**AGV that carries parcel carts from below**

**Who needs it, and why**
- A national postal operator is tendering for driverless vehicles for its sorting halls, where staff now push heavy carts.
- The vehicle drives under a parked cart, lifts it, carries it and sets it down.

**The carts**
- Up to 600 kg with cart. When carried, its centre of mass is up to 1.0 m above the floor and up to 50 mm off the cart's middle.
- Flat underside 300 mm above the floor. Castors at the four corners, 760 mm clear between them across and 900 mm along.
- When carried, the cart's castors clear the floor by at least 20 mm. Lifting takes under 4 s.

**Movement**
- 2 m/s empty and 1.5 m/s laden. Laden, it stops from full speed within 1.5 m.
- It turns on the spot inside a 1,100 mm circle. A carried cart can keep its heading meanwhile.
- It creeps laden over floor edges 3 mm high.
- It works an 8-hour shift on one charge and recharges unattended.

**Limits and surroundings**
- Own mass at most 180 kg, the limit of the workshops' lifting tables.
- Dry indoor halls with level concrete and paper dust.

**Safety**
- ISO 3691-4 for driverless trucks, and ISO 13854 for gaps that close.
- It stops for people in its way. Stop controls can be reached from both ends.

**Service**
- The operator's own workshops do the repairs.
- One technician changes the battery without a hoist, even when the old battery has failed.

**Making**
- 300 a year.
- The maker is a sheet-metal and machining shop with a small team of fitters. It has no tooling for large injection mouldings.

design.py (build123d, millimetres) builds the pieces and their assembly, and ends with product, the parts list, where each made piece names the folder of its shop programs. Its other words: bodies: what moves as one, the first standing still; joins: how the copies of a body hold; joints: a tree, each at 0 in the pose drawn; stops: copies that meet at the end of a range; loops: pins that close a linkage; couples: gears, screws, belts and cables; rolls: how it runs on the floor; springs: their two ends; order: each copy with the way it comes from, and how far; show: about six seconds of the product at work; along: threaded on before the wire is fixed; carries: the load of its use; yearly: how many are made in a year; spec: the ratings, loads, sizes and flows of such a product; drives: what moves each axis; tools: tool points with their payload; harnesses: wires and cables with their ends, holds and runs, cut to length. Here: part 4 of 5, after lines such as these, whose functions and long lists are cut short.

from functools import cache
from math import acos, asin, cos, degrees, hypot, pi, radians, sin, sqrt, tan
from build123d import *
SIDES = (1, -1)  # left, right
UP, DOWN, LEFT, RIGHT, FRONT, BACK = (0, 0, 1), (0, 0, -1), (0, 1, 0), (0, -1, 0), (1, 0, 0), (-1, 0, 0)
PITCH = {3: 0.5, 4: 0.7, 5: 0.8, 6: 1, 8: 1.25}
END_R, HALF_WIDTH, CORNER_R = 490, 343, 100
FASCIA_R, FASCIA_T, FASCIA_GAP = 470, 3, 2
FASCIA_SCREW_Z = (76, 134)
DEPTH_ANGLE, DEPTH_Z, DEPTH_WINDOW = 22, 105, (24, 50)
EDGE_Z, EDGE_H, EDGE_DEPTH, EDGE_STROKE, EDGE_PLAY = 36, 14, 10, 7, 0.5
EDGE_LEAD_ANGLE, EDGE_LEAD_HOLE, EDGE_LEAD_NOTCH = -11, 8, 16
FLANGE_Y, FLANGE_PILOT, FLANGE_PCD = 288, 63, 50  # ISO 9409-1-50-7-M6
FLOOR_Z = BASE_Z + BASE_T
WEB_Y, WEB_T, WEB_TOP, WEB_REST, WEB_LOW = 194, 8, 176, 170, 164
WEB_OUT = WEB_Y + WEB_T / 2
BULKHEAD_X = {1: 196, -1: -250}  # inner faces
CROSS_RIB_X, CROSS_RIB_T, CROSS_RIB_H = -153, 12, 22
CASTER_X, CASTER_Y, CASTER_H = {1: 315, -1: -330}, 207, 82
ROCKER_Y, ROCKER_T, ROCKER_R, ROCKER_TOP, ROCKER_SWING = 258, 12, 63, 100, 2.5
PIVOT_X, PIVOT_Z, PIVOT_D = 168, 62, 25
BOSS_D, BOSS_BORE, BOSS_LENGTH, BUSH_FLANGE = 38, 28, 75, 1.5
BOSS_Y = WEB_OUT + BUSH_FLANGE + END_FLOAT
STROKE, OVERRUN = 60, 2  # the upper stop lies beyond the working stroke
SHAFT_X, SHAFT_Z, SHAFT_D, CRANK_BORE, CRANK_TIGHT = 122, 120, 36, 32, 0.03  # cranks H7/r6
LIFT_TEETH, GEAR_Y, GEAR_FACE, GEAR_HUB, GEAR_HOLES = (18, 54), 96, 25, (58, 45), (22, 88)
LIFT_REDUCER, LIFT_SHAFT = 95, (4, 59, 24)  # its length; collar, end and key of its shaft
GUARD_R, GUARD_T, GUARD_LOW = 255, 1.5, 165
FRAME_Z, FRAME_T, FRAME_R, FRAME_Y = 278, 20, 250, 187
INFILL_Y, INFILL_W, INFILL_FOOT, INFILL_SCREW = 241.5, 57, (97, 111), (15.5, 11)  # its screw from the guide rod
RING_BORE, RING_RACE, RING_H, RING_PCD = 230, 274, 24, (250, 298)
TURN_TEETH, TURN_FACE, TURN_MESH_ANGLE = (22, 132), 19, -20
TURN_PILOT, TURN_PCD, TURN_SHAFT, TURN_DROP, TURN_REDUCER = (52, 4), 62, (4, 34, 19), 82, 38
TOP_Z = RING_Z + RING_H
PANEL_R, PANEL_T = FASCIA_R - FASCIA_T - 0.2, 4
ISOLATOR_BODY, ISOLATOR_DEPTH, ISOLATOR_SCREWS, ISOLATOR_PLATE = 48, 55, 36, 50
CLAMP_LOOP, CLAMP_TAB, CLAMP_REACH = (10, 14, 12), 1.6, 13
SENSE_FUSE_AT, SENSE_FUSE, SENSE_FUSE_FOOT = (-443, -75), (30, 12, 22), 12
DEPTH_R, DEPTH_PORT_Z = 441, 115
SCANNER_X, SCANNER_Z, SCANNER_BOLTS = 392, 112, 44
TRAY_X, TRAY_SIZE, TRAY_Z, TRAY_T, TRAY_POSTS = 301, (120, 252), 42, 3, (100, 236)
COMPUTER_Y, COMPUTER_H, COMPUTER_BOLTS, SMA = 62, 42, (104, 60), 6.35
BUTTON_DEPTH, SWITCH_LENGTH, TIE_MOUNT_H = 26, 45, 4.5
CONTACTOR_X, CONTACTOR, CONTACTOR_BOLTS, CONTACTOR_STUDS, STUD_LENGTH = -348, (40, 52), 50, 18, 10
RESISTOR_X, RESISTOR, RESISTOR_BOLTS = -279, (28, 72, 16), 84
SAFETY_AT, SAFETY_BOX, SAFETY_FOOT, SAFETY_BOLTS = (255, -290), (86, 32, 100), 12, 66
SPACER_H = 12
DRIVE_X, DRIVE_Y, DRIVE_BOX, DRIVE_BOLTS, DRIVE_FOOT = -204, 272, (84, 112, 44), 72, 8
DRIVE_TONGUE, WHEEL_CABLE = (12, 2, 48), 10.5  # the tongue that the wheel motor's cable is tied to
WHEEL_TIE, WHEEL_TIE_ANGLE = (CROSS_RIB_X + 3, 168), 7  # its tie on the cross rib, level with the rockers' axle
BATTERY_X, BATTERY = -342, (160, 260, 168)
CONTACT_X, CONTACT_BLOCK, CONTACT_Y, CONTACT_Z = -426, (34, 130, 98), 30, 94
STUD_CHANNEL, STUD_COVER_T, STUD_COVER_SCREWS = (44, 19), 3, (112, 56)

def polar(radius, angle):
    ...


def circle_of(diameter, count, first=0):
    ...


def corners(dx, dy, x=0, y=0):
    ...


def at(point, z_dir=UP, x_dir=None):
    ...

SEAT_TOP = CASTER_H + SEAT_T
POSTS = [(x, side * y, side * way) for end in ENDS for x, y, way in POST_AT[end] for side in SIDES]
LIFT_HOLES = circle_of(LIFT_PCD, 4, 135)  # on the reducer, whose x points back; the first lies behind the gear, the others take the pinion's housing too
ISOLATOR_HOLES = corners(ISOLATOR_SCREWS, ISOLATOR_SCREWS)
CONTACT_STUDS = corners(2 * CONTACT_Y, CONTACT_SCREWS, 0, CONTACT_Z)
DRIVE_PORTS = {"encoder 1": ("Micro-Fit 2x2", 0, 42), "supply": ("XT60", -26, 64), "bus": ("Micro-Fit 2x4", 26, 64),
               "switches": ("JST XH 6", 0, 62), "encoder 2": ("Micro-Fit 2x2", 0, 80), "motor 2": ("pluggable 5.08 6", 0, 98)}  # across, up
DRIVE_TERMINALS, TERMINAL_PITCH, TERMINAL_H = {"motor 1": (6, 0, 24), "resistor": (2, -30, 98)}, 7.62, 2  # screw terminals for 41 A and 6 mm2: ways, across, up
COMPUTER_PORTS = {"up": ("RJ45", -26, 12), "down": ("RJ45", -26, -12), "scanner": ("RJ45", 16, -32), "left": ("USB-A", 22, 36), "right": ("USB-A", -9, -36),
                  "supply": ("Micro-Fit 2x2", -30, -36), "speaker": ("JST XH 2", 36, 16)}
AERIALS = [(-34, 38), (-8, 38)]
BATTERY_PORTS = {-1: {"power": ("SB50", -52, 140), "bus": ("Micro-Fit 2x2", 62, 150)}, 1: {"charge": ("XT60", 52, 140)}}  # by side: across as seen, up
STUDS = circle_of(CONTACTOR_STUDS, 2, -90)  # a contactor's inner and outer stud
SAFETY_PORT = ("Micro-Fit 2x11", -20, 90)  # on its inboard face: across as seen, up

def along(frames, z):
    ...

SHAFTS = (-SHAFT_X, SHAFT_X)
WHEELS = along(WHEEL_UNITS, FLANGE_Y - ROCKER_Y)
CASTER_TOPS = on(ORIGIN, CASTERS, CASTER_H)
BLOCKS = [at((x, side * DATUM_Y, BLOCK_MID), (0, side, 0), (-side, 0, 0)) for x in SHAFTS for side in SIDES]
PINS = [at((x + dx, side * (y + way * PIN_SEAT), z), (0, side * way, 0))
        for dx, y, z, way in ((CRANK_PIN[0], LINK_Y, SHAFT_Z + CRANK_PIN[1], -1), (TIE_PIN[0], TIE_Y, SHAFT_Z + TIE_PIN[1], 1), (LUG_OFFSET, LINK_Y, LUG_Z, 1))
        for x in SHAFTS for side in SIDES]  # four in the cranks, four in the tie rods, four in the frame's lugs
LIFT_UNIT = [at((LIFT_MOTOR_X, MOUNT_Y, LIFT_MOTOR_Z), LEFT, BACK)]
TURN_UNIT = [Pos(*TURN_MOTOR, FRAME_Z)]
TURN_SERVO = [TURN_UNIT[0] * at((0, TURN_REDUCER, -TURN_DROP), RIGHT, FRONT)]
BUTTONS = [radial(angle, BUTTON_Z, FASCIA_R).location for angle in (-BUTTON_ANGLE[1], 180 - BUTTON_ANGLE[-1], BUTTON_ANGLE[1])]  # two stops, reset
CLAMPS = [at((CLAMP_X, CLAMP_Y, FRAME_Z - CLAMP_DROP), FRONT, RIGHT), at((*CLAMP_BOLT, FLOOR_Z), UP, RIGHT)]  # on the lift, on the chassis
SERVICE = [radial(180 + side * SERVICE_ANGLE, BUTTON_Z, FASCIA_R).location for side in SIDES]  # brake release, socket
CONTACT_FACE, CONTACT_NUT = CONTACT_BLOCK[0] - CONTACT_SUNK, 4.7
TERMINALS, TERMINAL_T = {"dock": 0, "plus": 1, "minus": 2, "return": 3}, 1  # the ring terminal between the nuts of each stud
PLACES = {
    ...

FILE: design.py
    "Service socket": SERVICE[1:],
    "Panel nut": along(BUTTONS + SERVICE, -FASCIA_T - 5.2),
}


# ---------------------------------------------------------------- wiring
#
# 48 V, 40 A    battery (50 A fuse) - isolator - power board - right contactor - a 30 A fuse for each servo drive; the board precharges the drives through a switched PTC
# 48 V, 20 A    charging contacts - left contactor - the battery's charging port (25 A fuse), ahead of the isolator; two poles of the service socket lie on that port and revive a flat pack
# 48 V, 4 A     the service socket's other two poles - power board (5 A fuse, diode), behind the isolator: a service supply runs the controls and raises the empty lift off a failed pack
# dock sense    charging contact - 1 A fuse - power board (100k) - trunk - control board (4k7): 2.46 V at the processor from 54.75 V
# 48 V, 2.5 A   power board (4 A fuse) - trunk - control board, which makes 24 V 5 A and 3.3 V
# 24 V, 2.6 A   3.5 A fuse - safety controller, scanner, lamps, coils, the drives' logic and the four brakes
# 24 V, 1.6 A   3.5 A fuse - computer, which feeds the cameras
# left drive    left wheel and turntable: motor cable with the brake's pair, encoder cable, home switch; its chopper holds the bus under 57 V with the brake resistor
# right drive   right wheel and lift: motor cable with the brake's pair, encoder cable, two switches that see the tie rod's pins near the ends of the stroke
# stop circuit  the safety controller reads both channels of the stop buttons and the scanner, both edges, the reset button and the right contactor's mirror contact.
#               HALT ramps the drives down, at 1 m/s2 when laden; SAFE_A and SAFE_B drop after it and take torque, brakes and the contactor off (stop category 1)
# speed         it reads the wheels' safety encoders by CANopen Safety and switches the scanner's field to suit: 2 m/s empty, 1.5 laden, 0.3 between a cart's legs,
#               and 0.05 backward onto the charger, from which the robot stops within the edge's stroke. The release button opens the wheels' brakes while the torque is off
# computer      CAN, a twisted pair throughout, to the control board, safety controller, drives and battery; Ethernet to the scanner and both code cameras; USB to the depth cameras; speaker

LAMP_PINS, CAN_PINS = ["+24V", "GREEN", "RED"], ["GND", "CANH", "CANL"]
DRIVE_PINS = [*CAN_PINS, "+24V", "SAFE_A", "SAFE_B", "HALT", "RELEASE"]
SUPPLY_PINS = {name: ["GND", name] for name in ("LEFT48", "RIGHT48", "SERVICE48")}
STOP_PINS = ["TEST_A", "STOP_A", "TEST_B", "STOP_B"]
TRUNK_PINS = ["+48V", *DRIVE_PINS, "MAIN", "MAIN_OPEN", "PRECHARGE", "GND", "BUS", "CHARGE", "CHARGE_OPEN", "DOCK", *STOP_PINS, "EDGE_REAR", "GREEN", "RED"]
COMPUTER_PINS, SCANNER_PINS = [*CAN_PINS, "+24V_PC"], ["GND", "+24V", "OSSD_A", "OSSD_B", "FIELD_A1", "FIELD_A2", "FIELD_B1", "FIELD_B2"]
SAFETY_PINS = [*DRIVE_PINS, "MAIN_OPEN", "TEST_A", "TEST_B", "EDGE_REAR", "EDGE_FRONT", "CHAIN_A", "CHAIN_B", "RESET", *SCANNER_PINS[2:]]
BRANCHES = {  # the nets of each device on a branched harness, in the order of its plug on the board
    "rear": {"drive": DRIVE_PINS, "stop": STOP_PINS, "edge": ["EDGE_REAR", "GND"], "lamp": LAMP_PINS, "coil": ["+24V", "CHARGE", "+24V", "CHARGE_OPEN"],
             "dock": ["DOCK_48V"]},
    "contactor": {"coil": ["SAFE_A", "MAIN", "+24V", "MAIN_OPEN"], "release": ["+24V", "RELEASE"]},
    "right": {"stop": ["STOP_A", "CHAIN_A", "STOP_B", "CHAIN_B"], "edge": ["EDGE_FRONT", "GND"], "lamp": LAMP_PINS},
    "left": {"reset": ["+24V", "RESET"], "lamp": LAMP_PINS},
}
COLOURS = {"GND": "black", "+24": "orange", "CANH": "yellow", "CANL": "green", "GRE": "pink", "EDG": "white", "FIE": "brown", **dict.fromkeys(("SAF", "HAL", "OSS"), "violet"),
           **dict.fromkeys(("TES", "STO"), "grey"), **dict.fromkeys(("MAI", "CHA", "PRE"), "blue")}

MOUNTS = {  # tie mounts: the piece they stick to, place, the way they face, the way the bundle runs, its diameter
    "turn front": ("Base plate-1", (140, 108, FLOOR_Z), UP, BACK, 12),
    "turn middle": ("Base plate-1", (45, 120, FLOOR_Z), UP, BACK, 12),
    "turn rear": ("Base plate-1", (-60, 128, FLOOR_Z), UP, BACK, 12),
    "trunk 1": ("Base plate-1", (182, -112, FLOOR_Z), UP, BACK, 10),
    "trunk 2": ("Base plate-1", (55, -112, FLOOR_Z), UP, BACK, 10),
    "trunk 3": ("Base plate-1", (-70, -130, FLOOR_Z), UP, BACK, 10),
    "rib": ("Cross rib-1", (CROSS_RIB_X, -142, FLOOR_Z + CROSS_RIB_H), UP, BACK, 10),
    "trunk riser": ("Rear bulkhead-1", (BULKHEAD_X[-1], -176, 140), FRONT, UP, 10),
    "cross right": ("Rear bulkhead-1", (BULKHEAD_X[-1], -95, 152), FRONT, LEFT, 8),
    "cross middle": ("Rear bulkhead-1", (BULKHEAD_X[-1], 15, 152), FRONT, LEFT, 8),
    "cross left": ("Rear bulkhead-1", (BULKHEAD_X[-1], 125, 152), FRONT, LEFT, 8),
    "seat": ("Caster seat-1", (-310, CASTER_Y, SEAT_TOP), UP, LEFT, 7),
    "limit front": ("Lift guard-1", (40, -WEB_OUT - GUARD_T, 190), RIGHT, BACK, 4),
    "limit rear": ("Lift guard-2", (-INFILL_FOOT[0], -WEB_OUT - GUARD_T, 190), RIGHT, BACK, 6),
    "edge lead": ("Base plate-1", (446, -88, FLOOR_Z), UP, BACK, 3),
    "computer": ("Computer-1", (TRAY_X + 46, COMPUTER_Y, 70), FRONT, LEFT, 5),
    "left bracket": ("Panel bracket-5", (*polar(DEPTH_R - PANEL_T, DEPTH_ANGLE), 56), (*polar(-1, DEPTH_ANGLE), 0), (*polar(1, DEPTH_ANGLE + 90), 0), 5),
    "right bracket": ("Panel bracket-6", (*polar(DEPTH_R - PANEL_T, -DEPTH_ANGLE), 56), (*polar(-1, -DEPTH_ANGLE), 0), (*polar(1, -DEPTH_ANGLE - 90), 0), 5),
    "left post": ("Front post-3", (POSTS[2][0], POSTS[2][1] + 1, 72), LEFT, UP, 4),
    "right post": ("Front post-4", (POSTS[3][0], POSTS[3][1] - 1, 72), RIGHT, UP, 4),
    "block left": ("Contact block-1", (CONTACT_X - CONTACT_BLOCK[0] / 2, 55, FLOOR_Z + CONTACT_BLOCK[2]), UP, LEFT, 8),
    "block right": ("Contact block-1", (CONTACT_X - CONTACT_BLOCK[0] / 2, -55, FLOOR_Z + CONTACT_BLOCK[2]), UP, LEFT, 8),
    "left drive": ("Servo drive-1", (DRIVE_X - 15, DRIVE_Y + 12, FLOOR_Z + DRIVE_BOX[1]), UP, FRONT, 5),
    "web": ("Web-1", (-240, WEB_Y, WEB_LOW), UP, LEFT, 8),
    **{f"wheel {n}": ("Cross rib-1", (WHEEL_TIE[0], side * WHEEL_TIE[1], FLOOR_Z + CROSS_RIB_H), UP, (*polar(-1, -side * WHEEL_TIE_ANGLE), 0), 12) for n, side in enumerate(SIDES, 1)},
}
EDGE_PLUGS = {1: ((408, -92, 40), FRONT, LEFT), 2: ((-432, 108, 74), DOWN, LEFT)}  # place, the way to the edge, the row of pins
PLACES["Tie mount"] = [at(place, facing, way) for _, place, facing, way, _ in MOUNTS.values()]


def mounts_on(*pieces):
    return [f"Tie mount-{k + 1}" for k, (host, *_) in enumerate(MOUNTS.values()) if host.startswith(pieces)]


def wire_end(copy, kind, point, out=UP, row=FRONT, **more):
    """An end on a bought unit, from its place in the unit's own coordinates."""
    name, _, number = copy.rpartition("-")
    mouth = Plane(PLACES[name][int(number) - 1] * at(point, out, row))
    return {"on": copy, "by": kind, **{word: [round(v, 3) for v in value] for word, value in zip(("at", "out", "row"), (mouth.origin, mouth.z_dir, mouth.x_dir))}, **more}


def drive_end(number, port):
    kind, x, y = DRIVE_PORTS[port]
    return wire_end(f"Servo drive-{number}", kind, (x, y, 0), keyed="label")


def computer_end(port):
    kind, x, y = COMPUTER_PORTS[port]
    return wire_end("Computer-1", kind, (x, y, COMPUTER_H), keyed="label")


def drive_terminals(number, port):
    _, x, y = DRIVE_TERMINALS[port]
    return wire_end(f"Servo drive-{number}", "ferrule", (x, y, TERMINAL_H), pitch=TERMINAL_PITCH)


def side_end(copy, side, half_width, port):
    kind, across, z = port
    return wire_end(copy, kind, (-side * across, side * half_width, z), (0, side, 0))


def battery_end(side, port):
    return side_end("Battery-1", side, BATTERY[1] / 2, BATTERY_PORTS[side][port])


def stud_end(number, stud, angle, lug=0):
    """A ring terminal on a contactor's inner or outer stud."""
    return wire_end(f"Contactor-{number}", "ring M5", (*STUDS[stud], CONTACTOR[1] + lug * TERMINAL_T), (*polar(1, angle), 0), UP)


def coil_end(number):
    return wire_end(f"Contactor-{number}", "screw", (*polar(CONTACTOR[0] / 2, 45), 24), (1, 1, 0), UP, pitch=3)


def contact_end(terminal, angle):
    k = TERMINALS[terminal]
    return wire_end("Contact block-1", "ring M5", (*CONTACT_STUDS[k], STUD_CHANNEL[1] - CONTACT_NUT), (*polar(1, angle), 0), DOWN, on=f"Contact nut-{k + 1}")


def top_terminal(copy, x, y, depth):
    return wire_end(copy, "screw", (x, y, 7 - depth), LEFT)


def fuse_end(way):
    return wire_end("Sense fuse-1", "screw", (way * (SENSE_FUSE[0] / 2 - 4), 0, SENSE_FUSE[2]))


def button_end(copy):
    return wire_end(copy, "screw", (0, -10, 7 - BUTTON_DEPTH), RIGHT, pitch=3)


def edge_end(copy):
    return wire_end(copy, "lead", (*polar(END_R - EDGE_DEPTH, EDGE_LEAD_ANGLE), EDGE_Z), (*polar(-1, EDGE_LEAD_ANGLE), 0), UP, pitch=1.5)


def edge_plug(number, way, mate, **more):
    """One half of the inline pair at which a safety edge is changed."""
    point, toward_edge, row = EDGE_PLUGS[number]
    return {"by": "JST SM 2", "at": list(point), "out": list(Vector(toward_edge) * way), "row": row, "mates": mate, **more}


def board_end(board, ref, number=1, **more):
    return {"board": f"{board} board-{number}", "ref": ref, "keyed": "label", **more}


def colour_of(net):
    return next((colour for start, colour in COLOURS.items() if net.startswith(start)), "red")


def wires(nets, target, size="AWG24", amps=1, first=1, source="a"):
    """Single wires from the pins of the source, from the pin first on, to the pins of the target; size and amps are those of the supply wires."""
    gauges = [(size, amps) if net.startswith(("+", "GND", *SUPPLY_PINS)) else ("AWG24", 0.2) for net in nets]
    return [[net, f"{source}.{first + k}", f"{target}.{k + 1}", f"{gauge} {colour_of(net)}", load] for k, (net, (gauge, load)) in enumerate(zip(nets, gauges))]


def wires_with_can(nets, *supply):
    """The single wires from end a to end b, and the cable that takes the CAN pair."""
    pair = [[net, str(pin), str(pin), colour_of(net), 0.1] for pin, net in enumerate(nets, 1) if net in CAN_PINS[1:]]
    singles = [wire for wire in wires(nets, "b", *supply) if wire[0] not in CAN_PINS[1:]]
    return singles, [{"kind": "2x0.25 twisted-pair cable, 120 ohm", "d": 4.2, "from": "a", "to": "b", "cores": pair}]


def branch_wires(name):
    laid = []
    for target, nets in BRANCHES[name].items():
        laid += wires(nets, target, first=len(laid) + 1)
    return laid


def motor_cable(axis, mm2, diameter, amps, target="b"):
    cores = [("U", "brown", amps), ("V", "black", amps), ("W", "grey", amps), ("FE", "green-yellow", 0), ("BRAKE", "red 0.25 mm2", 0.4), ("BRAKE_0V", "blue 0.25 mm2", 0.4)]
    return cable(f"4x{mm2} + 2x0.25 screened robot cable", diameter, "a", target, [(f"{axis}_{net}", *rest) for net, *rest in cores])


def encoder_cable(axis, source="a", target="b"):
    cores = [(f"{axis}_{net}", colour, 0.1) for net, colour in (("5V", "red"), ("0V", "black"), ("DATA_P", "white"), ("DATA_N", "blue"))]
    return cable("4x0.14 screened twisted-pair robot cable", 4.4, source, target, cores)


def switch_cable(name, source, target, first=1):
    return cable("3x0.14 robot cable", 3.2, source, target, [(f"{name}_24V", "brown", 0.02), (name, "black", 0.01), (f"{name}_0V", "blue", 0.02)], first)


def cable(kind, diameter, source="a", target="b", cores=(), first=1):
    listed = {"cores": [[net, str(k + 1), str(first + k), *rest] for k, (net, *rest) in enumerate(cores)]} if cores else {"amps": 0.5}
    return {"kind": kind, "d": diameter, "from": source, "to": target, **listed}


def harness(name, after, runs, wires=(), cables=(), cover=None, holds=None, **ends):
    """Its runs name its ends, its own holds and the tie mounts."""
    ties = {mount: {"tie": f"Tie mount-{k + 1}", "at": list(Vector(place) + Vector(facing) * (TIE_MOUNT_H + bundle / 2)), "along": way}
            for k, (mount, (_, place, facing, way, bundle)) in enumerate(MOUNTS.items()) if any(mount in run for run in runs)}
    return {"name": name, "after": after, "ends": ends, "holds": {**ties, **(holds or {})}, "wires": list(wires), "cables": list(cables),
            "runs": [{"via": run, "cover": cover} if cover else run for run in runs]}


def on_tongue(drive):
    tie = Plane(PLACES["Servo drive"][drive - 1] * Pos(*DRIVE_TERMINALS["motor 1"][1:], DRIVE_TONGUE[2] - 5))
    return {"tongue": {"tie": f"Servo drive-{drive}", "at": list(tie.origin), "along": list(-tie.z_dir)}}


def in_clamp(number, way):
    return {"by": f"Cable clamp-{number}", "at": list((CLAMPS[number - 1] * Pos(0, CLAMP_REACH, CLAMP_LOOP[1] / 2)).position), "along": way}


def over_bulkhead(clip):
    return {"bulkhead": {"tie": f"Edge clip-{clip}", "at": list(PLACES["Edge clip"][clip - 1].position + (0, 0, TIE_MOUNT_H + 2.5)), "along": FRONT}}


DRIVES_IN, FRAME_ON, GUARD_ON, ALL_IN, TAIL_ON = "Drive screw-1", "Lug screw-1", mounts_on("Lift guard")[0], "Safety edge-2", "@rear fascia"
MAIN_LEAD, HEAVY, PATCH, USB = "6 mm2 silicone", "AWG12 silicone", cable("slim Cat6 cable", 4), cable("USB cable", 4)

HARNESSES = [
    harness("Battery", TAIL_ON, [["a", 130, [-392, -215, 166], [-380, -230, 144], "isolator"], ["a", 135, [-375, -185, 168], [-362, -158, 140], [-350, -146, 114], "b"]],
            [["PACK", "a.1", "isolator.1", f"{MAIN_LEAD} red", 40], ["GND", "a.2", "b.1", f"{MAIN_LEAD} black", 40]],
            a=battery_end(-1, "power"), b=board_end("Power", "J2", by="ring M5", out=BACK), isolator=wire_end("Isolator-1", "screw", (ISOLATOR_BODY / 2, 8, -ISOLATOR_DEPTH / 2), FRONT, LEFT)),
    harness("Isolator", TAIL_ON, [["a", 37, "b"]], [["BAT", "a.1", "b.1", f"{MAIN_LEAD} red", 40]],
            a=wire_end("Isolator-1", "screw", (14, -10, -ISOLATOR_DEPTH), DOWN), b=board_end("Power", "J1", by="ring M5", out=BACK)),
    *[harness(name, TAIL_ON, [["a", 64, "b"]], [[net, "a.1", "b.1", f"{MAIN_LEAD} red", 37]], a=board_end("Power", f"J{11 + k}"), b=stud_end(2, k, 180))
      for k, (name, net) in enumerate((("Contactor feed", "BAT"), ("Drive feed", "OUT")))],
    harness("Charging", ALL_IN, [["plus", 115, [-437, 0, 94], [-437, 45, 94], "channel"], ["minus", 48, "channel"], ["return", 49, "channel"],
                                 ["channel", 105, [-428, 140, 125], "fork"], ["fork", 115, [-398, 200, 160], "a"], ["fork", 62, "socket"], ["fork", 90, [-385, 216, 146], "outer"],
                                 ["a", 85, [-385, 188, 160], "inner"]],
            [["CHARGER", "plus.1", "outer.1", f"{HEAVY} red", 20], ["CHARGE_PORT", "a.2", "inner.1", f"{HEAVY} red", 20],
             ["GND", "a.1", "minus.1", f"{HEAVY} black", 20], ["GND", "return.1", "socket.1", f"{HEAVY} black", 20]],
            holds={"channel": {"at": [-436, 85, 96], "along": LEFT}, "fork": {"at": [-414, 170, 136], "along": (1, 2, 0)}},
            a={**battery_end(1, "charge"), "after": TAIL_ON}, inner=stud_end(1, 0, 190), outer=stud_end(1, 1, 180),
            socket={**top_terminal("Service socket-1", 4, 9, BUTTON_DEPTH), "after": TAIL_ON},
            **{terminal: contact_end(terminal, angle) for terminal, angle in (("plus", 160), ("minus", 180), ("return", 180))}),
    harness("Service", TAIL_ON, [["a", 175, [-385, 232, 150], [-330, 232, 155], [-312, 205, 148], "b"]], [["CHARGE_PORT", "a.1", "b.1", f"{HEAVY} red", 20]],
            a=top_terminal("Service socket-1", -4, 9, BUTTON_DEPTH), b=stud_end(1, 0, 0, 1)),
    harness("Dock sense", ALL_IN, [["a", 85, [-436, -70, 100], "b"]], [["CHARGER", "a.1", "b.1", "AWG14 silicone red", 0.1]], a=contact_end("dock", 0), b=fuse_end(1)),
    harness("Right supply", ALL_IN, [["a", 180, [-245, -238, 158], [-195, -234, 158], [-176, -234, 120], "b"]], wires(SUPPLY_PINS["RIGHT48"], "b", HEAVY, 20),
            a=board_end("Power", "J3"), b=drive_end(2, "supply")),
    harness("Left supply", ALL_IN, [["a", 178, [-264, -200, 160], [-258, -160, 184], [-240, -135, 174], "cross right", 110, "cross middle", 110, "cross left", 73, "web", 116, [-236, 226, 135], "b"]],
            wires(SUPPLY_PINS["LEFT48"], "b", HEAVY, 20), a=board_end("Power", "J4"), b=drive_end(1, "supply")),
    harness("Brake resistor", ALL_IN, [["a", 85, [-276, 256, 112], [-256, 244, 128], "b"]], [[net, f"a.{n}", f"b.{n}", "AWG16 silicone white", 5] for n, net in enumerate(("DC_LINK", "CHOPPER"), 1)],
            a=wire_end("Brake resistor-1", "lead", (0, RESISTOR[1] / 2, 11), LEFT, pitch=4), b=drive_terminals(1, "resistor")),
    harness("Trunk", ALL_IN, [["a", 155, [243, -92, 102], [226, -110, 72], [212, -112, 42], "trunk 1", 135, "trunk 2", 135, "trunk 3", 88, "rib", 175,
                               [-205, -156, 62], [-238, -172, 85], "trunk riser", 130, [-260, -175, 182], [-284, -172, 155], "b"]],
            *wires_with_can(TRUNK_PINS, "AWG22", 2.6), cover="braid", a=board_end("Control", "J1"), b=board_end("Power", "J5")),
    harness("Right bus", ALL_IN, [["a", 105, [-258, -254, 138], [-234, -244, 115], "b"]], wires(DRIVE_PINS, "b"), cover="twisted", a=board_end("Power", "J6"), b=drive_end(2, "bus")),
    harness("Rear right lamp", ALL_IN, [["a", 90, [-282, -280, 135], [-290, -299, 145], "b"]], wires(LAMP_PINS, "b"), cover="twisted",
            a=board_end("Power", "J7"), b=board_end("Lamp", "J1", 4)),
    harness("Battery bus", TAIL_ON, [["a", 80, [-277, -156, 165], "b"]], wires(CAN_PINS, "b"), cover="twisted", a=board_end("Power", "J9"), b=battery_end(-1, "bus")),
    harness("Contactor", TAIL_ON, [["a", 55, [-335, -246, 134], "fork"], ["fork", 31, "coil"], ["fork", 105, [-382, -238, 104], [-394, -220, 70], "release"]], branch_wires("contactor"), cover="twisted",
            holds={"fork": {"at": [-358, -246, 124], "along": BACK}}, a=board_end("Power", "J10"), coil=coil_end(2), release=button_end("Release button-1")),
    harness("Rear", ALL_IN, [["a", 80, [-318, -160, 150], "join", 165, [-400, -139, 150], [-434, -120, 148], "block right", 118, "block left", 44, "fork"],
                             ["feed", 70, [-312, -142, 143], "join"], ["block right", 110, [-448, -82, 118], "dock"], ["fork", 140, [-426, 137, 118], [-406, 168, 114], "socket"],
                             ["fork", 75, [-436, 118, 128], "edge"], ["fork", 125, [-436, 124, 110], [-428, 142, 68], "stop"],
                             ["fork", 230, [-418, 140, 154], [-335, 150, 125], [-310, 180, 100], "seat"], ["seat", 65, [-316, 236, 108], "coil"],
                             ["seat", 170, [-300, 262, 104], [-280, 290, 125], [-305, 299, 150], "lamp"],
                             ["seat", 150, [-300, 250, 125], [-265, 278, 148], "left drive", 125, [-184, 268, 152], [-177, 243, 118], "drive"]],
            branch_wires("rear") + wires(SUPPLY_PINS["SERVICE48"], "feed", "AWG18", 4, source="socket"), cover="twisted",
            holds={"join": {"at": [-350, -141, 152], "along": BACK}, "fork": {"at": [-442, 97, 142], "along": LEFT}},
            feed=board_end("Power", "J13"), socket=wire_end("Service socket-1", "screw", (10, 0, 7 - BUTTON_DEPTH), FRONT, LEFT, pitch=4),
            a=board_end("Power", "J8", fitted_in_place=True), drive=drive_end(1, "bus"), stop=button_end("Stop button-2"), edge=edge_plug(2, -1, "Rear edge.b"),
            lamp=board_end("Lamp", "J1", 3), coil=coil_end(1), dock=fuse_end(-1)),
    *[harness(f"{end} edge", ALL_IN, [run], wires([f"EDGE_{end.upper()}", "GND"], "b"), cover="twisted", a=edge_end(f"Safety edge-{n}"), b=edge_plug(n, 1, mate, fitted_in_place=True))
      for n, end, mate, run in ((1, "Front", "Front right.edge", ["a", 27, "edge lead", 28, "b"]), (2, "Rear", "Rear.edge", ["a", 70, [-442, 90, 38], "b"]))],
    harness("Safety", ALL_IN, [["a", 205, [280, -135, 116], "b"]], *wires_with_can(SAFETY_PINS), cover="braid",
            a=board_end("Control", "J6"), b=side_end("Safety controller-1", 1, SAFETY_BOX[1] / 2, SAFETY_PORT)),
    harness("Front right", ALL_IN, [["a", 55, [340, -104, 92], "fork"], ["fork", 65, [378, -104, 60], "edge"], ["fork", 76, [392, -134, 62], "right bracket"],
                                    ["right bracket", 114, [388, -237, 54], "stop"], ["right bracket", 184, [378, -250, 54], [345, -296, 52], "right post", 63, "lamp"]],
            branch_wires("right"), cover="twisted", holds={"fork": {"at": [360, -108, 82], "along": FRONT}},
            a=board_end("Control", "J2", fitted_in_place=True), stop=button_end("Stop button-1"), edge=edge_plug(1, -1, "Front edge.b"), lamp=board_end("Lamp", "J1", 2)),
    harness("Front left", ALL_IN, [["a", 85, [350, 8, 84], "computer", 120, [390, 130, 60], "left bracket"],
                                   ["left bracket", 114, [388, 237, 54], "reset"], ["left bracket", 184, [378, 250, 54], [345, 296, 52], "left post", 63, "lamp"]],
            branch_wires("left"), cover="twisted", a=board_end("Control", "J3"), reset=button_end("Reset button-1"), lamp=board_end("Lamp", "J1", 1)),
    harness("Scanner", ALL_IN, [["a", 95, [335, -25, 115], "b"]], wires(SCANNER_PINS, "b"), cover="sleeve",
            a=board_end("Control", "J4"), b=wire_end("Laser scanner-1", "lead", (-30, -12, 20), BACK, LEFT, pitch=1.5)),
    harness("Computer", ALL_IN, [["a", 80, [271, 8, 114], "b"]], wires(COMPUTER_PINS, "b", "AWG22", 1.6), cover="twisted", a=board_end("Control", "J5"), b=computer_end("supply")),
    harness("Speaker", ALL_IN, [["a", 105, [352, 76, 104], [370, 74, 65], "b"]], wires(["SPEAKER_P", "SPEAKER_N"], "b"), cover="twisted",
            a=computer_end("speaker"), b=wire_end("Speaker-1", "lead", (*polar(21, 225), 12), (-1, -1, 0), UP, pitch=1.5)),
    harness("Scanner data", ALL_IN, [["a", 71, [328, 20, 136], "b"]], cables=[PATCH], a=computer_end("scanner"), b=wire_end("Laser scanner-1", "lead", (-30, 12, 20), BACK, LEFT)),
    harness("Left depth camera", ALL_IN, [["a", 120, [338, 122, 138], "b"]], cables=[USB],
            a=computer_end("left"), b=wire_end("Depth camera-1", "USB-C", (0, DEPTH_PORT_Z - DEPTH_Z, 0), DOWN)),
    harness("Right depth camera", ALL_IN, [["a", 255, [294, 0, 140], [315, -105, 125], "b"]], cables=[USB],
            a=computer_end("right"), b=wire_end("Depth camera-2", "USB-C", (0, DEPTH_PORT_Z - DEPTH_Z, 0), DOWN)),
    harness("Upper code camera", ALL_IN, [["a", 225, [65, 12, 140], [100, 38, 88], "bulkhead", 120, [232, 63, 108], [254, 70, 134], "b"]], cables=[PATCH], holds=over_bulkhead(2),
            a=wire_end("Code camera-1", "lead", (22, 0, 20), FRONT, LEFT), b=computer_end("up")),
    harness("Lower code camera", ALL_IN, [["a", 195, [60, 0, 105], [110, 16, 86], "bulkhead", 120, [232, 39, 108], [254, 46, 134], "b"]], cables=[PATCH], holds=over_bulkhead(1),
            a=wire_end("Code camera-2", "lead", (22, 0, 20), FRONT, LEFT), b=computer_end("down")),
    *[harness(f"{hand} wheel", DRIVES_IN, [["a", 138.5, [-60, side * 172, 42], [-100, side * 168, 44], f"wheel {n}", 92, "tongue", 35, "b"],
                                           ["encoder", 141, [-60, side * 182, 42], [-100, side * 176, 44], f"wheel {n}", 126, [-192, side * 192, 70], "feedback"]],
              cables=[motor_cable(hand.upper(), 4, WHEEL_CABLE, 20), encoder_cable(hand.upper(), "encoder", "feedback")], holds=on_tongue(n),
              a=wire_end(f"Wheel motor-{n}", "lead", (46, 15 * side, -21), (0, side, 0)), encoder=wire_end(f"Wheel motor-{n}", "lead", (46, 15 * side, -11), (0, side, 0)),
              b=drive_terminals(n, "motor 1"), feedback=drive_end(n, "encoder 1"))
      for n, hand, side in ((1, "Left", 1), (2, "Right", -1))],
    harness("Lift motor", DRIVES_IN, [["a", 108, "b"]], cables=[motor_cable("LIFT", 1.5, 8, 10)],
            a=wire_end("Lift motor-1", "lead", (0, 38, -113), DOWN), b=drive_end(2, "motor 2")),
    harness("Lift encoder", DRIVES_IN, [["a", 115, [-217, -205, 116], "b"]], cables=[encoder_cable("LIFT")],
            a=wire_end("Lift motor-1", "lead", (11, 36, -113), DOWN), b=drive_end(2, "encoder 2")),
    harness("Lift limits", GUARD_ON, [["front", 100, [71, -249, 175], [66, -222, 190], "limit front", 143, "limit rear"], ["rear", 100, [-71, -249, 175], [-74, -220, 192], "limit rear"],
                                      ["limit rear", 212, [-170, -210, 172], [-186, -214, 120], [-196, -235, 93], "b"]],
            cables=[switch_cable("RAISED", "front", "b"), switch_cable("LOWERED", "rear", "b", 4)], b=drive_end(2, "switches"),
            front=wire_end("Proximity switch-1", "lead", (0, 0, -SWITCH_LENGTH), DOWN), rear=wire_end("Proximity switch-2", "lead", (0, 0, -SWITCH_LENGTH), DOWN)),
    harness("Turntable", FRAME_ON, [["a", 52.5, "lift clamp"], ["encoder", 53, "lift clamp"], ["home", 105, [220, 70, 236], "lift clamp"],
                                    ["lift clamp", 275, [224, -45, 180], [224, -65, 125], [224, -45, 70], "floor clamp", 145, [198, 90, 40], "turn front", 98, "turn middle", 108, "turn rear", 210,
                                     [-130, 128, 62], [-184, 138, 96], "fork"], ["fork", 78, "b"], ["fork", 85, "feedback"], ["fork", 95, "switches"]],
            cables=[motor_cable("TURN", 1, 6.6, 8), encoder_cable("TURN", "encoder", "feedback"), switch_cable("HOME", "home", "switches")],
            holds={"lift clamp": in_clamp(1, RIGHT), "floor clamp": in_clamp(2, LEFT), "fork": {"at": [-206, 185, 118], "along": LEFT}},
            a=wire_end("Turn motor-1", "lead", (41, 12, -100)), encoder=wire_end("Turn motor-1", "lead", (41, 20, -100)),
            home=wire_end("Proximity switch-3", "lead", (0, 0, -SWITCH_LENGTH), DOWN), b=drive_end(1, "motor 2"), feedback=drive_end(1, "encoder 2"), switches=drive_end(1, "switches")),
]


# ---------------------------------------------------------------- parts list

STEEL, STRUCTURAL, SHEET, ALUMINIUM, ALLOY = "mild steel S235", "structural steel S355", "galvanised steel DX51D", "aluminium 6061-T6", "alloy steel 42CrMo4"
CHASSIS, BLACK, GREY, DARK = "#55585a paint", "#1d1e21 paint", "#8d9190 plastic", "#232528 plastic"

MADE = {  # material, finish
    **dict.fromkeys(("Base plate", "Web", "Datum pad", "Motor pad", "Rear bulkhead", "Front bulkhead", "Cross rib", "Nose rib", "Caster seat"), (STRUCTURAL, CHASSIS)),
    **dict.fromkeys(("Panel bracket", "Button rest", "Isolator bracket", "Clamp bracket", "Flank bracket"), (STRUCTURAL, "zinc steel")),
    **dict.fromkeys(("Rocker plate", "Rocker shelf", "Spring seat", "Pivot boss", "Top plate"), (STEEL, BLACK)),
    **dict.fromkeys(("Keeper plate", "Motor bracket"), (STEEL, "zinc steel")),
    **dict.fromkeys(("Pivot axle", "Bell crank", "Lift link", "Tie rod", "Frame lug"), ("steel C45", "zinc steel")),
    **dict.fromkeys(("Cross shaft", "Lift gear", "Lift pinion", "Turn pinion"), (ALLOY, "blackened steel")),
    **dict.fromkeys(("Front post", "Rear post", "Scanner stand", "Camera bridge", "Battery strap"), (SHEET, "zinc steel")),
    **dict.fromkeys(("Lift guard", "Lift skirt", "Deck infill"), ("steel DC01", BLACK)),
    **dict.fromkeys(("Front shell", "Rear shell"), ("ABS", GREY)),
    **dict.fromkeys(("Front fascia", "Rear fascia", "Hub cap"), ("ABS", DARK)),
    **dict.fromkeys(("Front left lens", "Front right lens", "Rear left lens", "Rear right lens"), ("resin", "#9fa9a3 plastic")),
    **dict.fromkeys(("Bearing block", "Lift frame", "Frame cheek", "Slot filler", "Guide arm", "Pinion housing"), (ALUMINIUM, "#202124 aluminium")),
    **dict.fromkeys(("Power board", "Control board", "Lamp board"), ("FR4", "green plastic")),
    **dict.fromkeys(("End cap", "Spring post"), ("free-cutting steel 11SMnPb30", "zinc steel")),
    "Rocker spring": ("spring steel", "blackened steel"),
    "Deck plate": (ALUMINIUM, "aluminium"),
    "Link pin": ("case-hardening steel 16MnCr5", "steel"),
    "Guide rod": ("hardened shaft steel", "chrome"),
    "Wheel hub": ("cast iron", "#6e3a42 paint"),
    "Tyre": ("rubber", "black rubber"),
    "Top mat": ("rubber NBR", "black rubber"),
    "Rest pad": ("rubber NBR", "black rubber"),
    "Camera pane": ("acrylic", "clear"),
    "Bumper rail": ("aluminium 6063-T6", "aluminium"),
    "Electronics tray": ("aluminium 5052-H32", "aluminium"),
    "Thrust ring": ("acetal (POM)", "black plastic"),
    "Contact block": ("phenolic laminate", "black plastic"),
    "Stud cover": ("ABS V0", "black plastic"),
    "Contact plate": ("copper", "nickel"),
}

SCREWS = {  # set with medium thread locker, except under lock nuts and next to ABS or acrylic
    **dict.fromkeys(("Control board screw", "Lamp screw"), "ISO7380 M3x6"),
    **dict.fromkeys(("Bridge screw", "Drive screw", "Tray screw", "Power board screw", "Stand screw", "Scanner screw", "Speaker screw", "Earth screw",
                     "Post screw", "Skirt screw", "Infill screw", "Pane screw", "Rail screw", "Controller screw", "Filler screw", "Sense fuse screw"), "ISO7380 M4x8"),
    **dict.fromkeys(("Fascia screw", "Computer screw", "Panel bracket screw", "Depth camera screw", "Contactor screw", "Resistor screw", "Clamp bracket screw",
                     "Flank bracket screw", "Flank screw"), "ISO7380 M4x10"),
    **dict.fromkeys(("Hub screw", "Lift reducer screw"), "ISO4762 M6x20"),
    **dict.fromkeys(("Wheel reducer screw", "Turn reducer screw"), "ISO4762 M5x16"),
    **dict.fromkeys(("Ring screw", "Arm screw"), "ISO4762 M8x25"),
    **dict.fromkeys(("End cap screw", "Top screw"), "ISO10642 M8x20"),
    "Shell screw": "ISO7380 M5x16",
    "Turn pinion screw": "ISO7380 M5x12",
    "Caster screw": "ISO7380 M8x16",
    "Motor bracket screw": "ISO7380 M8x20",
    "Spring post screw": "ISO7380 M6x25",
    "Cable clamp screw": "ISO7380 M4x6",
    "Isolator screw": "ISO10642 M4x12",
    "Gear set screw": "ISO4026 M6x8",
    "Code camera screw": "ISO7380 M4x16",
    "Keeper screw": "ISO7380 M6x12",
    "Strap screw": "ISO7380 M6x8",
    "Guard screw": "ISO7380 M5x8",
    "Lift pinion screw": "ISO7380 M6x16",
    "Cheek screw": "ISO10642 M6x20",
    "Lug screw": "ISO4762 M8x20",
    "Rod screw": "ISO10642 M8x25",
    "Housing screw": "ISO4762 M6x70",
    "Cover screw": "ISO10642 M3x10",
    "Block screw": "ISO4762 M8x35",
    "Contact screw": "ISO10642 M5x30",
    "Contact block screw": "ISO7380 M6x20",
}


def threads(d, points, start, end, male=False, pitch=None):
    return [{"male": male, "d": d, "pitch": pitch or PITCH[d], "from": [x, y, start], "to": [x, y, end]} for x, y in points]


def unit(name, grams, finish, material="steel", **more):
    return {"bought": name, "grams": grams, "finish": finish, "material": material, **more}


WHEEL_GEARMOTOR = "servo motor 48 V 750 W 20 A 2.4 Nm with 24 V 3.2 Nm brake, safety encoder and flange planetary reducer 15:1"
LIFT_GEARMOTOR = "servo motor 48 V 600 W 1.9 Nm with 24 V brake, absolute encoder and size 80 planetary reducer 100:1 for 115 Nm, 184 Nm peak, with long shaft"
TURN_GEARMOTOR = "servo motor 48 V 400 W 1.27 Nm with 24 V brake, absolute encoder and size 70 right-angle planetary reducer 50:1 for 40 Nm, 64 Nm peak"
SLEWING_RING = "sealed four-point slewing bearing 230 x 335 x 24, 132 teeth of module 2.5"
CASTER = "twin-wheel swivel castor 60 mm with 20 mm trail, polyurethane, 300 kg"
CENTRE = [(0, 0)]

BOUGHT = {
    "Wheel reducer": unit(WHEEL_GEARMOTOR, 2000, "aluminium"),
    "Wheel motor": unit(WHEEL_GEARMOTOR, 2500, BLACK),
    "Wheel rotor": unit(WHEEL_GEARMOTOR, 800, "steel"),
    "Wheel flange": unit(WHEEL_GEARMOTOR, 1200, "steel", threads=threads(6, circle_of(FLANGE_PCD, 8)[1:], 0, -13)),
    "Lift reducer": unit(LIFT_GEARMOTOR, 1800, "aluminium", threads=threads(6, LIFT_HOLES, 0, -13)),
    "Lift motor": unit(LIFT_GEARMOTOR, 1500, BLACK),
    "Lift rotor": unit(LIFT_GEARMOTOR, 500, "steel"),
    "Lift output": unit(LIFT_GEARMOTOR, 800, "steel", threads=threads(6, CENTRE, LIFT_SHAFT[1], LIFT_SHAFT[1] - 15)),
    "Turn reducer": unit(TURN_GEARMOTOR, 1900, "aluminium", threads=threads(5, circle_of(TURN_PCD, 4, 45), 0, -10)),
    "Turn motor": unit(TURN_GEARMOTOR, 1200, BLACK),
    "Turn rotor": unit(TURN_GEARMOTOR, 400, "steel"),
    "Turn output": unit(TURN_GEARMOTOR, 550, "steel", threads=threads(5, CENTRE, TURN_SHAFT[1], TURN_SHAFT[1] - 15)),
    "Slewing inner ring": unit(SLEWING_RING, 2700, "steel"),
    "Slewing gear ring": unit(SLEWING_RING, 3500, "blackened steel", threads=threads(8, circle_of(RING_PCD[1], 8, 22.5), RING_H, RING_H - TURN_FACE)),
    "Caster plate": unit(CASTER, 290, "zinc steel"),
    "Caster fork": unit(CASTER, 390, "zinc steel"),
    "Caster wheels": unit(CASTER, 420, "#5a4a22 plastic", "polyurethane"),
    "Bearing inner ring": {"bought": "BEARING 6205"},
    "Bearing outer ring": {"bought": "BEARING 6205"},
    **dict.fromkeys(("Pinion bearing inner ring", "Pinion bearing outer ring"), {"bought": "BEARING 6204"}),
    "Pinion shim": unit("support washer DIN 988 20 x 28 x 2", 5, "steel"),
    "Needle cup": unit("needle bearing HK2012, 20 x 26 x 12, greased", 14, "steel"),
    "Pivot bush": unit("flanged PTFE-lined bronze bush 25 x 28 x 21.5", 26, "bronze", "bronze"),
    "Guide bush": unit("PTFE-lined bronze bush 20 x 23 x 25", 20, "bronze", "bronze"),
    "Rocker buffer": unit("self-adhesive polyurethane buffer 20 x 4", 2, "black rubber", "rubber"),
    "Pitch buffer": unit("hollow polyurethane buffer 25 x 10.5 x 16 (ISO 10069-1), 90 Shore A", 8, "#b5481e rubber", "rubber"),
    "Motor bracket shim": unit("laminated shim washer 8.4 x 20 x 3, peeled to the gap", 4, "steel"),
    "Fascia spacer": unit("self-adhesive polyamide washer 4.3 x 9 x 0.8", 0.1, "black plastic", "nylon"),
    "Circlip": unit("circlip DIN 471 20 x 1.2", 1.3, "blackened steel", "spring steel"),
    **dict.fromkeys(("Crank key", "Gear key"), unit("parallel key DIN 6885 A 10 x 8 x 40", 24, "steel")),
    "Lift pinion key": unit("parallel key DIN 6885 A 6 x 6 x 36", 10, "steel"),
    "Turn pinion key": unit("parallel key DIN 6885 A 5 x 5 x 28", 5, "steel"),
    "Lift pinion washer": unit("shaft end washer 6.4 x 28 x 2", 9, "zinc steel"),
    "Turn pinion washer": unit("shaft end washer 5.3 x 22 x 2", 6, "zinc steel"),
    **dict.fromkeys(("Hub dowel", "Top dowel"), {"bought": "ISO2338 6x12"}),
    **dict.fromkeys(("Motor bracket dowel", "Block dowel"), {"bought": "ISO2338 6x16"}),
    **dict.fromkeys(("Tray nut", "Fascia nut"), {"bought": "CLINCH M4"}),
    "Post nut": {"bought": "CLINCH M5"},
    "Tray standoff": {"bought": "STANDOFF M3x10"},
    "Lamp standoff": {"bought": "STANDOFF M3x8"},
    "Code camera nut": {"bought": "ISO10511 M4"},
    **dict.fromkeys(("Contact nut", "Contactor nut"), {"bought": "ISO4032 M5"}),
    "Contact lock nut": {"bought": "ISO7040 M5"},
    "Switch nut": {"bought": "ISO4035 M8x1"},
    "Spacer": unit("hexagon spacer M4 x 12, male and female", 4, "brass", "brass", threads=threads(4, CENTRE, 0, -5, True) + threads(4, CENTRE, SPACER_H, SPACER_H - 8)),
    "Proximity switch": unit("inductive proximity switch M8, PNP, 24 V, 3 mm, with lead", 15, "nickel", threads=threads(8, CENTRE, 0, -SWITCH_LENGTH, True, 1)),
    "Code camera": unit("code reading camera with ring light, Power over Ethernet 4 W, with lead", 160, BLACK, "aluminium"),
    "Depth camera": unit("depth camera, USB 5 V 2.5 W", 70, "#1b2430 paint", "aluminium", threads=threads(4, [(0, z - DEPTH_Z) for z in FASCIA_SCREW_Z], 0, 8)),
    "Laser scanner": unit("safety laser scanner 270 degrees, 24 V 5 W, with two pairs of field inputs and leads", 350, "black plastic", "aluminium",
                          threads=threads(4, corners(SCANNER_BOLTS, SCANNER_BOLTS), 0, 8)),
    "Servo drive": unit("two-axis servo drive 48 V, 2 x 20 A, 50 A peak, with CANopen Safety, safe torque off, brake chopper and brake outputs", 600, "#2f4f7f paint", "aluminium"),
    "Safety controller": unit("programmable safety controller 24 V 4 W, PL e, with 8k2 edge inputs, delayed outputs and CANopen Safety", 280, "#e0b400 plastic", "PC"),
    "Contactor": unit("sealed DC contactor 100 A 200 V with mirror contact, suppressed 24 V 5 W coil and screw terminals", 190, "black plastic", "PA6",
                      threads=threads(5, STUDS, CONTACTOR[1], CONTACTOR[1] + STUD_LENGTH, True)),
    "Brake resistor": unit("aluminium-housed braking resistor 2.7 ohm 60 W, 1.8 kJ a pulse, with leads", 90, "aluminium", "aluminium"),
    "Computer": unit("fanless computer 24 V 25 W with Wi-Fi, CAN and Power over Ethernet", 650, "aluminium", "aluminium",
                     threads=threads(SMA, AERIALS, COMPUTER_H, COMPUTER_H + 6, True, 0.7)),
    "Aerial": unit("Wi-Fi aerial, SMA", 8, "black plastic", "ABS", threads=threads(SMA, CENTRE, 0, 7, False, 0.7)),
    "Speaker": unit("boxed speaker 8 ohm 3 W with leads", 35, "black plastic", "ABS"),
    "Battery": unit("lithium iron phosphate battery 48 V 30 Ah, 15 cells, in a steel case with four blind M6 threads in its top for carrying handles, with protection board, thermistor, 50 A fuse and a charging port fused at 25 A",
                    13500, "#27425e paint"),
    "Battery buffer": unit("self-adhesive polyurethane buffer 20 x 6", 3, "black rubber", "rubber"),

    "Stop button": unit("emergency stop switch 22 mm, two break contacts, 24 V 3 A, screw terminals", 35, "#a8322d plastic", "PC", threads=threads(22, CENTRE, 0, -12, True, 1)),
    **dict.fromkeys(("Reset button", "Release button"), unit("push button switch 22 mm, 24 V, screw terminals", 30, "black plastic", threads=threads(22, CENTRE, 0, -12, True, 1))),
    "Service socket": unit("keyed four-pole panel socket 22 mm, 60 V 30 A, screw terminals", 25, "black plastic", "PA6", threads=threads(22, CENTRE, 0, -12, True, 1)),
    "Isolator": unit("rotary battery isolator switch 48 x 48 x 55, 60 V 63 A, four-screw front mounting, with screw terminals", 190, "black plastic", "PA6",
                     threads=threads(4, ISOLATOR_HOLES, 0, -10)),
    "Sense fuse": unit("mini blade fuse 1 A 58 V in a holder with screw terminals", 12, "black plastic", "PA6"),
    "Cable clamp": unit("rubber-lined cable clamp DIN 3016-1, 10 x 12", 6, "zinc steel"),
    "Panel nut": unit("ring nut M22 x 1", 3, "black plastic", "PA6", threads=threads(22, CENTRE, 0, 5, False, 1)),
    "Safety edge": unit("self-adhesive rubber safety edge switch 14 x 10 with 8k2 end resistor and lead", 130, "black rubber", "rubber"),
    "Lead grommet": unit("push-in rubber grommet for an 8 mm hole", 0.2, "black rubber", "rubber"),
    "Battery pad": unit("self-adhesive EPDM foam pad 40 x 40 x 5", 2, "black rubber", "foam"),
    "Earth strap": unit("antistatic strap, conductive rubber", 4, "black rubber", "rubber"),
    "Edge clip": unit("cable tie edge clip for 5 mm plate", 2, "black plastic", "PA6"),
    "Tie mount": unit("self-adhesive cable tie mount 16 x 16", 1, "white plastic", "PA6"),
}


# ---------------------------------------------------------------- bodies, joins and joints


def copies(*names):
    return [f"{name}-{k + 1}" for name in names for k in range(len(PLACES[name]))]


def share(k, shares, *names):
    """The k-th of so many equal shares of each piece's copies."""
    return [copy for name in names for i, copy in enumerate(copies(name)) if i * shares // len(PLACES[name]) == k]


def numbered(numbers, *names):
    return [f"{name}-{n}" for name in names for n in numbers]


def joined(some, others, how):
    """Joins each of some to the one of others that it falls to."""
    return [[copy, others[i * len(others) // len(some)], how] for i, copy in enumerate(some)]


def hinge(name, carrier, point, axis, **more):
    return {"name": name, "type": "hinge", "on": carrier, "moves": name, "at": list(point), "axis": list(axis), **more}


HANDS = ("left", "right")
CASTER_NAMES = [f"{end} {hand} caster" for end in ("front", "rear") for hand in HANDS]
LINK_NAMES = [f"{end} {hand} link" for end in ("rear", "front") for hand in HANDS]
PIN_SET = ("Link pin", "Thrust ring", "Circlip")
LUG_OF_LINK = (3, 4, 1, 2)
CRANK_SET = ("Cross shaft", "Bell crank", "Crank key", "Bearing inner ring")
ALL_POSTS = copies("Front post", "Rear post")

BODIES = {
    "chassis": ["Base plate-1"],
    **{f"{hand} rocker": share(k, 2, "Rocker plate", "Rocker shelf", "Spring seat", "Pivot boss", "Pivot bush", "Wheel reducer", "Wheel motor", "Wheel reducer screw")
       + share(k, 4, "Caster plate", "Caster screw") for k, hand in enumerate(HANDS)},
    **{f"{hand} wheel": share(k, 2, "Wheel hub", "Wheel flange", "Tyre", "Hub cap", "Hub screw", "Hub dowel") for k, hand in enumerate(HANDS)},
    **{f"{hand} rotor": share(k, 2, "Wheel rotor") for k, hand in enumerate(HANDS)},
    **{name: share(k, 4, "Caster fork") for k, name in enumerate(CASTER_NAMES)},
    **{f"{name} wheels": share(k, 4, "Caster wheels") for k, name in enumerate(CASTER_NAMES)},
    "lift": copies("Lift frame", "Frame cheek", "Cheek screw", "Lift skirt", "Skirt screw", "Guide rod", "Guide arm", "Rod screw", "Arm screw", "Frame lug", "Lug screw",
                   "Turn reducer", "Turn motor", "Turn reducer screw", "Slewing inner ring", "Ring screw", "Clamp bracket", "Clamp bracket screw")
    + numbered(range(3, 7), "End cap", "End cap screw") + numbered(range(9, 13), *PIN_SET) + ["Proximity switch-3", "Switch nut-3", "Cable clamp-1", "Cable clamp screw-1"],
    "rear cranks": share(0, 2, *CRANK_SET) + copies("Lift gear", "Gear key", "Gear set screw") + numbered((1, 2, 5, 6), *PIN_SET),
    "front cranks": share(1, 2, *CRANK_SET) + numbered((3, 4, 7, 8), *PIN_SET),
    **{name: [f"Lift link-{k + 1}"] + numbered((k + 1, k + 9), "Needle cup") for k, name in enumerate(LINK_NAMES)},
    **{f"{hand} tie rod": [f"Tie rod-{k + 1}"] + numbered((k + 5, k + 7), "Needle cup") for k, hand in enumerate(HANDS)},
    "lift pinion": copies("Lift output", "Lift pinion", "Lift pinion key", "Pinion shim", "Pinion bearing inner ring", "Lift pinion washer", "Lift pinion screw"),
    "lift rotor": ["Lift rotor-1"],
    "turntable": copies("Slewing gear ring", "Top plate", "Top screw", "Top dowel", "Top mat", "Camera pane", "Pane screw"),
    "turn pinion": copies("Turn output", "Turn pinion", "Turn pinion key", "Turn pinion washer", "Turn pinion screw"),
    "turn rotor": ["Turn rotor-1"],
}

JOINS = [
    # MAG fillet welds; the seams of bulkhead and cross rib stop short of the motor pad
    *joined(copies("Web", "Motor pad", "Rear bulkhead", "Front bulkhead", "Cross rib", "Nose rib", "Caster seat"), ["Base plate-1"], "weld"),
    *joined(copies("Web", "Caster seat"), ["Rear bulkhead-1"], "weld"),
    *joined(copies("Web", "Nose rib"), ["Front bulkhead-1"], "weld"),
    *joined(copies("Web"), ["Cross rib-1"], "weld"),
    *joined(copies("Datum pad"), copies("Web", "Web"), "weld"),
    *joined(copies("Rocker shelf"), copies("Rocker plate"), "weld"),  # legs of 4 above and below, closed round the wing's tip
    *joined(copies("Spring seat"), copies("Rocker plate"), "weld"),
    *joined(copies("Pivot boss"), copies("Rocker plate"), "weld"),
    # The hub dowels, h8, are pressed into the hubs with retaining compound, and slide into the reducers' flanges
    # The top dowels are driven in, m6 in H7, with retaining compound
    *[join for some, other in (("Pivot bush", "Pivot boss"), ("Guide bush", "Bearing block"), ("Lead grommet", "Bumper rail"), ("Block dowel", "Datum pad"),
                               ("Bearing inner ring", "Cross shaft"), ("Hub dowel", "Wheel hub"), ("Top dowel", "Slewing gear ring"), ("Motor bracket dowel", "Motor bracket"),
                               ("Tray nut", "Electronics tray"), ("Tray standoff", "Electronics tray")) for join in joined(copies(some), copies(other), "press")],
    *joined(copies("Needle cup"), copies("Lift link", "Tie rod", "Tie rod", "Lift link"), "press"),
    *joined(copies("Link pin"), copies("Bell crank", "Bell crank") + numbered(LUG_OF_LINK, "Frame lug"), "press"),
    *joined(copies("Bell crank"), copies("Cross shaft"), "press"),
    *joined(copies("Post nut"), ALL_POSTS, "press"),
    *joined(copies("Lamp standoff"), share(1, 2, "Front post", "Rear post"), "press"),
    *joined(copies("Fascia nut"), copies("Panel bracket")[:-2], "press"),
    *joined(copies("Tyre"), copies("Wheel hub"), "overmould"),
    *joined(copies("Hub cap"), copies("Wheel hub"), "snap"),
    *joined(copies("Circlip"), copies("Link pin"), "snap"),
    # Safety edges, buffers, foam pads and tie mounts hold by their adhesive backs
    *joined(copies("Safety edge"), copies("Bumper rail"), "glue"),
    *joined(copies("Front left lens", "Front right lens", "Rear left lens", "Rear right lens"), copies("Front shell", "Rear shell"), "glue"),
    *joined(copies("Rest pad"), copies("Web", "Web"), "glue"),
    *joined(copies("Rocker buffer"), ["Base plate-1"], "glue"),
    *joined(copies("Battery pad"), ["Battery strap-1"], "glue"),
    *joined(copies("Battery buffer"), ["Rear bulkhead-1"], "glue"),
    *joined(copies("Edge clip"), ["Front bulkhead-1"], "clamp"),
    ["Top mat-1", "Top plate-1", "glue"],
    ["Fascia spacer-1", "Isolator bracket-1", "glue"],
    *[[f"Tie mount-{k + 1}", host, "glue"] for k, (host, *_) in enumerate(MOUNTS.values())],
]

JOINTS = [
    # A rocker follows sills and hollows, and its spring presses the drive wheel on the floor; 2.3 degrees into a forward pitch its tail lands on the pitch buffer
    *[hinge(f"{hand} rocker", "chassis", (PIVOT_X, side * (BOSS_Y + BOSS_LENGTH / 2), PIVOT_Z), LEFT, range=[-ROCKER_SWING, ROCKER_SWING], holds_by="load")
      for hand, side in zip(HANDS, SIDES)],
    *[hinge(f"{hand} wheel", f"{hand} rocker", place.position, LEFT) for hand, place in zip(HANDS, WHEELS)],
    *[hinge(f"{hand} rotor", f"{hand} rocker", place.position, LEFT) for hand, place in zip(HANDS, PLACES["Wheel rotor"])],
    *[hinge(name, carrier, place.position, UP) for name, carrier, place in zip(CASTER_NAMES, ("left rocker", "right rocker", "chassis", "chassis"), CASTER_TOPS)],
    *[hinge(f"{name} wheels", name, place.position, LEFT) for name, place in zip(CASTER_NAMES, PLACES["Caster wheels"])],
    {"name": "lift", "type": "slide", "on": "chassis", "moves": "lift", "at": [0, 0, FRAME_Z], "axis": UP, "range": [-STROKE, OVERRUN]},
    *[hinge(f"{end} cranks", "chassis", (x, 0, SHAFT_Z), RIGHT) for end, x in zip(("rear", "front"), SHAFTS)],
    *[hinge(name, name.split()[0] + " cranks", pin.position, RIGHT) for name, pin in zip(LINK_NAMES, PINS)],
    *[hinge(f"{hand} tie rod", "rear cranks", pin.position, RIGHT) for hand, pin in zip(HANDS, PINS[4:])],
    hinge("lift pinion", "chassis", LIFT_UNIT[0].position, RIGHT),
    hinge("lift rotor", "chassis", PLACES["Lift rotor"][0].position, RIGHT),
    hinge("turntable", "lift", (0, 0, TOP_Z), UP, range=[-360, 360]),
    hinge("turn pinion", "lift", TURN_UNIT[0].position, UP),
    hinge("turn rotor", "lift", TURN_SERVO[0].position, LEFT),
]

LOOPS = [
    *[{"between": [name, "lift"], "at": list(pin.position), "axis": LEFT} for name, pin in zip(LINK_NAMES, PINS[8:])],
    *[{"between": [f"{hand} tie rod", "front cranks"], "at": list(pin.position), "axis": LEFT} for hand, pin in zip(HANDS, PINS[6:])],
]

COUPLES = [
    *[{"follows": f"{hand} rotor", "drive": f"{hand} wheel", "ratio": 15, "between": share(k, 2, "Wheel rotor", "Wheel flange"), "unit": True} for k, hand in enumerate(HANDS)],
    {"follows": "lift pinion", "drive": "rear cranks", "ratio": -LIFT_TEETH[1] / LIFT_TEETH[0], "between": ["Lift pinion-1", "Lift gear-1"]},
    {"follows": "lift rotor", "drive": "lift pinion", "ratio": 100, "between": ["Lift rotor-1", "Lift output-1"], "unit": True},
    {"follows": "turn pinion", "drive": "turntable", "ratio": -TURN_TEETH[1] / TURN_TEETH[0], "between": ["Turn pinion-1", "Slewing gear ring-1"]},
    {"follows": "turn rotor", "drive": "turn pinion", "ratio": 50, "between": ["Turn rotor-1", "Turn output-1"], "unit": True},
]


# ---------------------------------------------------------------- order of assembly


def put(names, way=UP, travel=40, path=None):
    """A step along one way, or along a path of several moves that lead out from the place."""
    return {"put": [names] if isinstance(names, str) else names, **({"path": [list(move) for move in path]} if path else {"from": list(way), "travel": travel})}


def place_of(copy):
    name, _, number = copy.rpartition("-")
    return Plane(PLACES[name][int(number) - 1])


def fit(names, travel=35):
    """Steps that bring each copy in along its own z axis."""
    ways = {}
    for copy in names:
        ways.setdefault(tuple(round(v, 6) for v in place_of(copy).z_dir), []).append(copy)
    return [put(some, way, travel) for way, some in ways.items()]


def key_in(names):
    return put(names, place_of(names[0]).x_dir, 15)


def group(name, first, steps, way=UP, travel=220, path=None):
    """Builds a sub-assembly aside and puts it in."""
    return [{"group": name, "steps": [{"put": [first]}, *steps]}, put("@" + name, way, travel, path)]


def crank_steps(n, way):
    """A crank gets its link and lug on the arbor press, and is pressed on its shaft."""
    link = rod_steps(f"Lift link-{n}", (n, n + 8)) + pin_steps([n]) + [put(f"Frame lug-{LUG_OF_LINK[n - 1]}", -Vector(way))] + pin_steps([n + 8])
    return group(f"crank {n}", f"Bell crank-{n}", link, way, 100)


def shaft_steps(k):
    keys = share(k, 2, "Crank key")
    return [key_in(keys[::2]), key_in(keys[1::2]), *crank_steps(2 * k + 1, LEFT), *crank_steps(2 * k + 2, RIGHT)]


def rod_steps(rod, cups):
    return group(rod.lower(), rod, [put(numbered(cups, "Needle cup"), RIGHT)], travel=80)


def pin_steps(numbers, ring_from=UP):
    return [put(numbered(numbers, "Thrust ring"), ring_from, 34), *fit(numbered(numbers, "Link pin"), 42),
            *[put(f"Circlip-{n}", -place_of(f"Circlip-{n}").z_dir, 4) for n in numbers]]


def block_steps(k):
    out = Plane(BLOCKS[k]).z_dir
    return group(f"block {k + 1}", f"Bearing block-{k + 1}", [put(f"Guide bush-{2 * k + 1}", DOWN, 60), put(f"Guide bush-{2 * k + 2}")], out, 40)


def rocker_steps(k):
    out = Vector(0, SIDES[k], 0)
    return group(f"{HANDS[k]} rocker", f"Rocker plate-{k + 1}", [
        put(f"Pivot boss-{k + 1}", -out), put(f"Rocker shelf-{k + 1}", -out), put(f"Spring seat-{k + 1}", BACK), *fit(share(k, 2, "Pivot bush")),
        put(share(k, 2, "Wheel reducer", "Wheel motor", "Wheel rotor", "Wheel flange"), -out), *fit(share(k, 2, "Wheel reducer screw"), 20)], out, 300)


def wheel_steps(k):
    """The dowel is pressed into the hub on the bench, so no press load reaches the reducer's bearings."""
    out = Vector(0, SIDES[k], 0)
    return group(f"{HANDS[k]} wheel", f"Wheel hub-{k + 1}", [{"put": [f"Tyre-{k + 1}"], "in_place": "poured"}, put(f"Hub dowel-{k + 1}", -out)], out, 80)


def guard_steps(k, way):
    return group(f"guard {k + 1}", f"Lift guard-{k + 1}", fit(share(k, 2, "Slot filler")) + fit(share(k, 2, "Filler screw")), path=[(0, 0, 10), Vector(way) * 260])
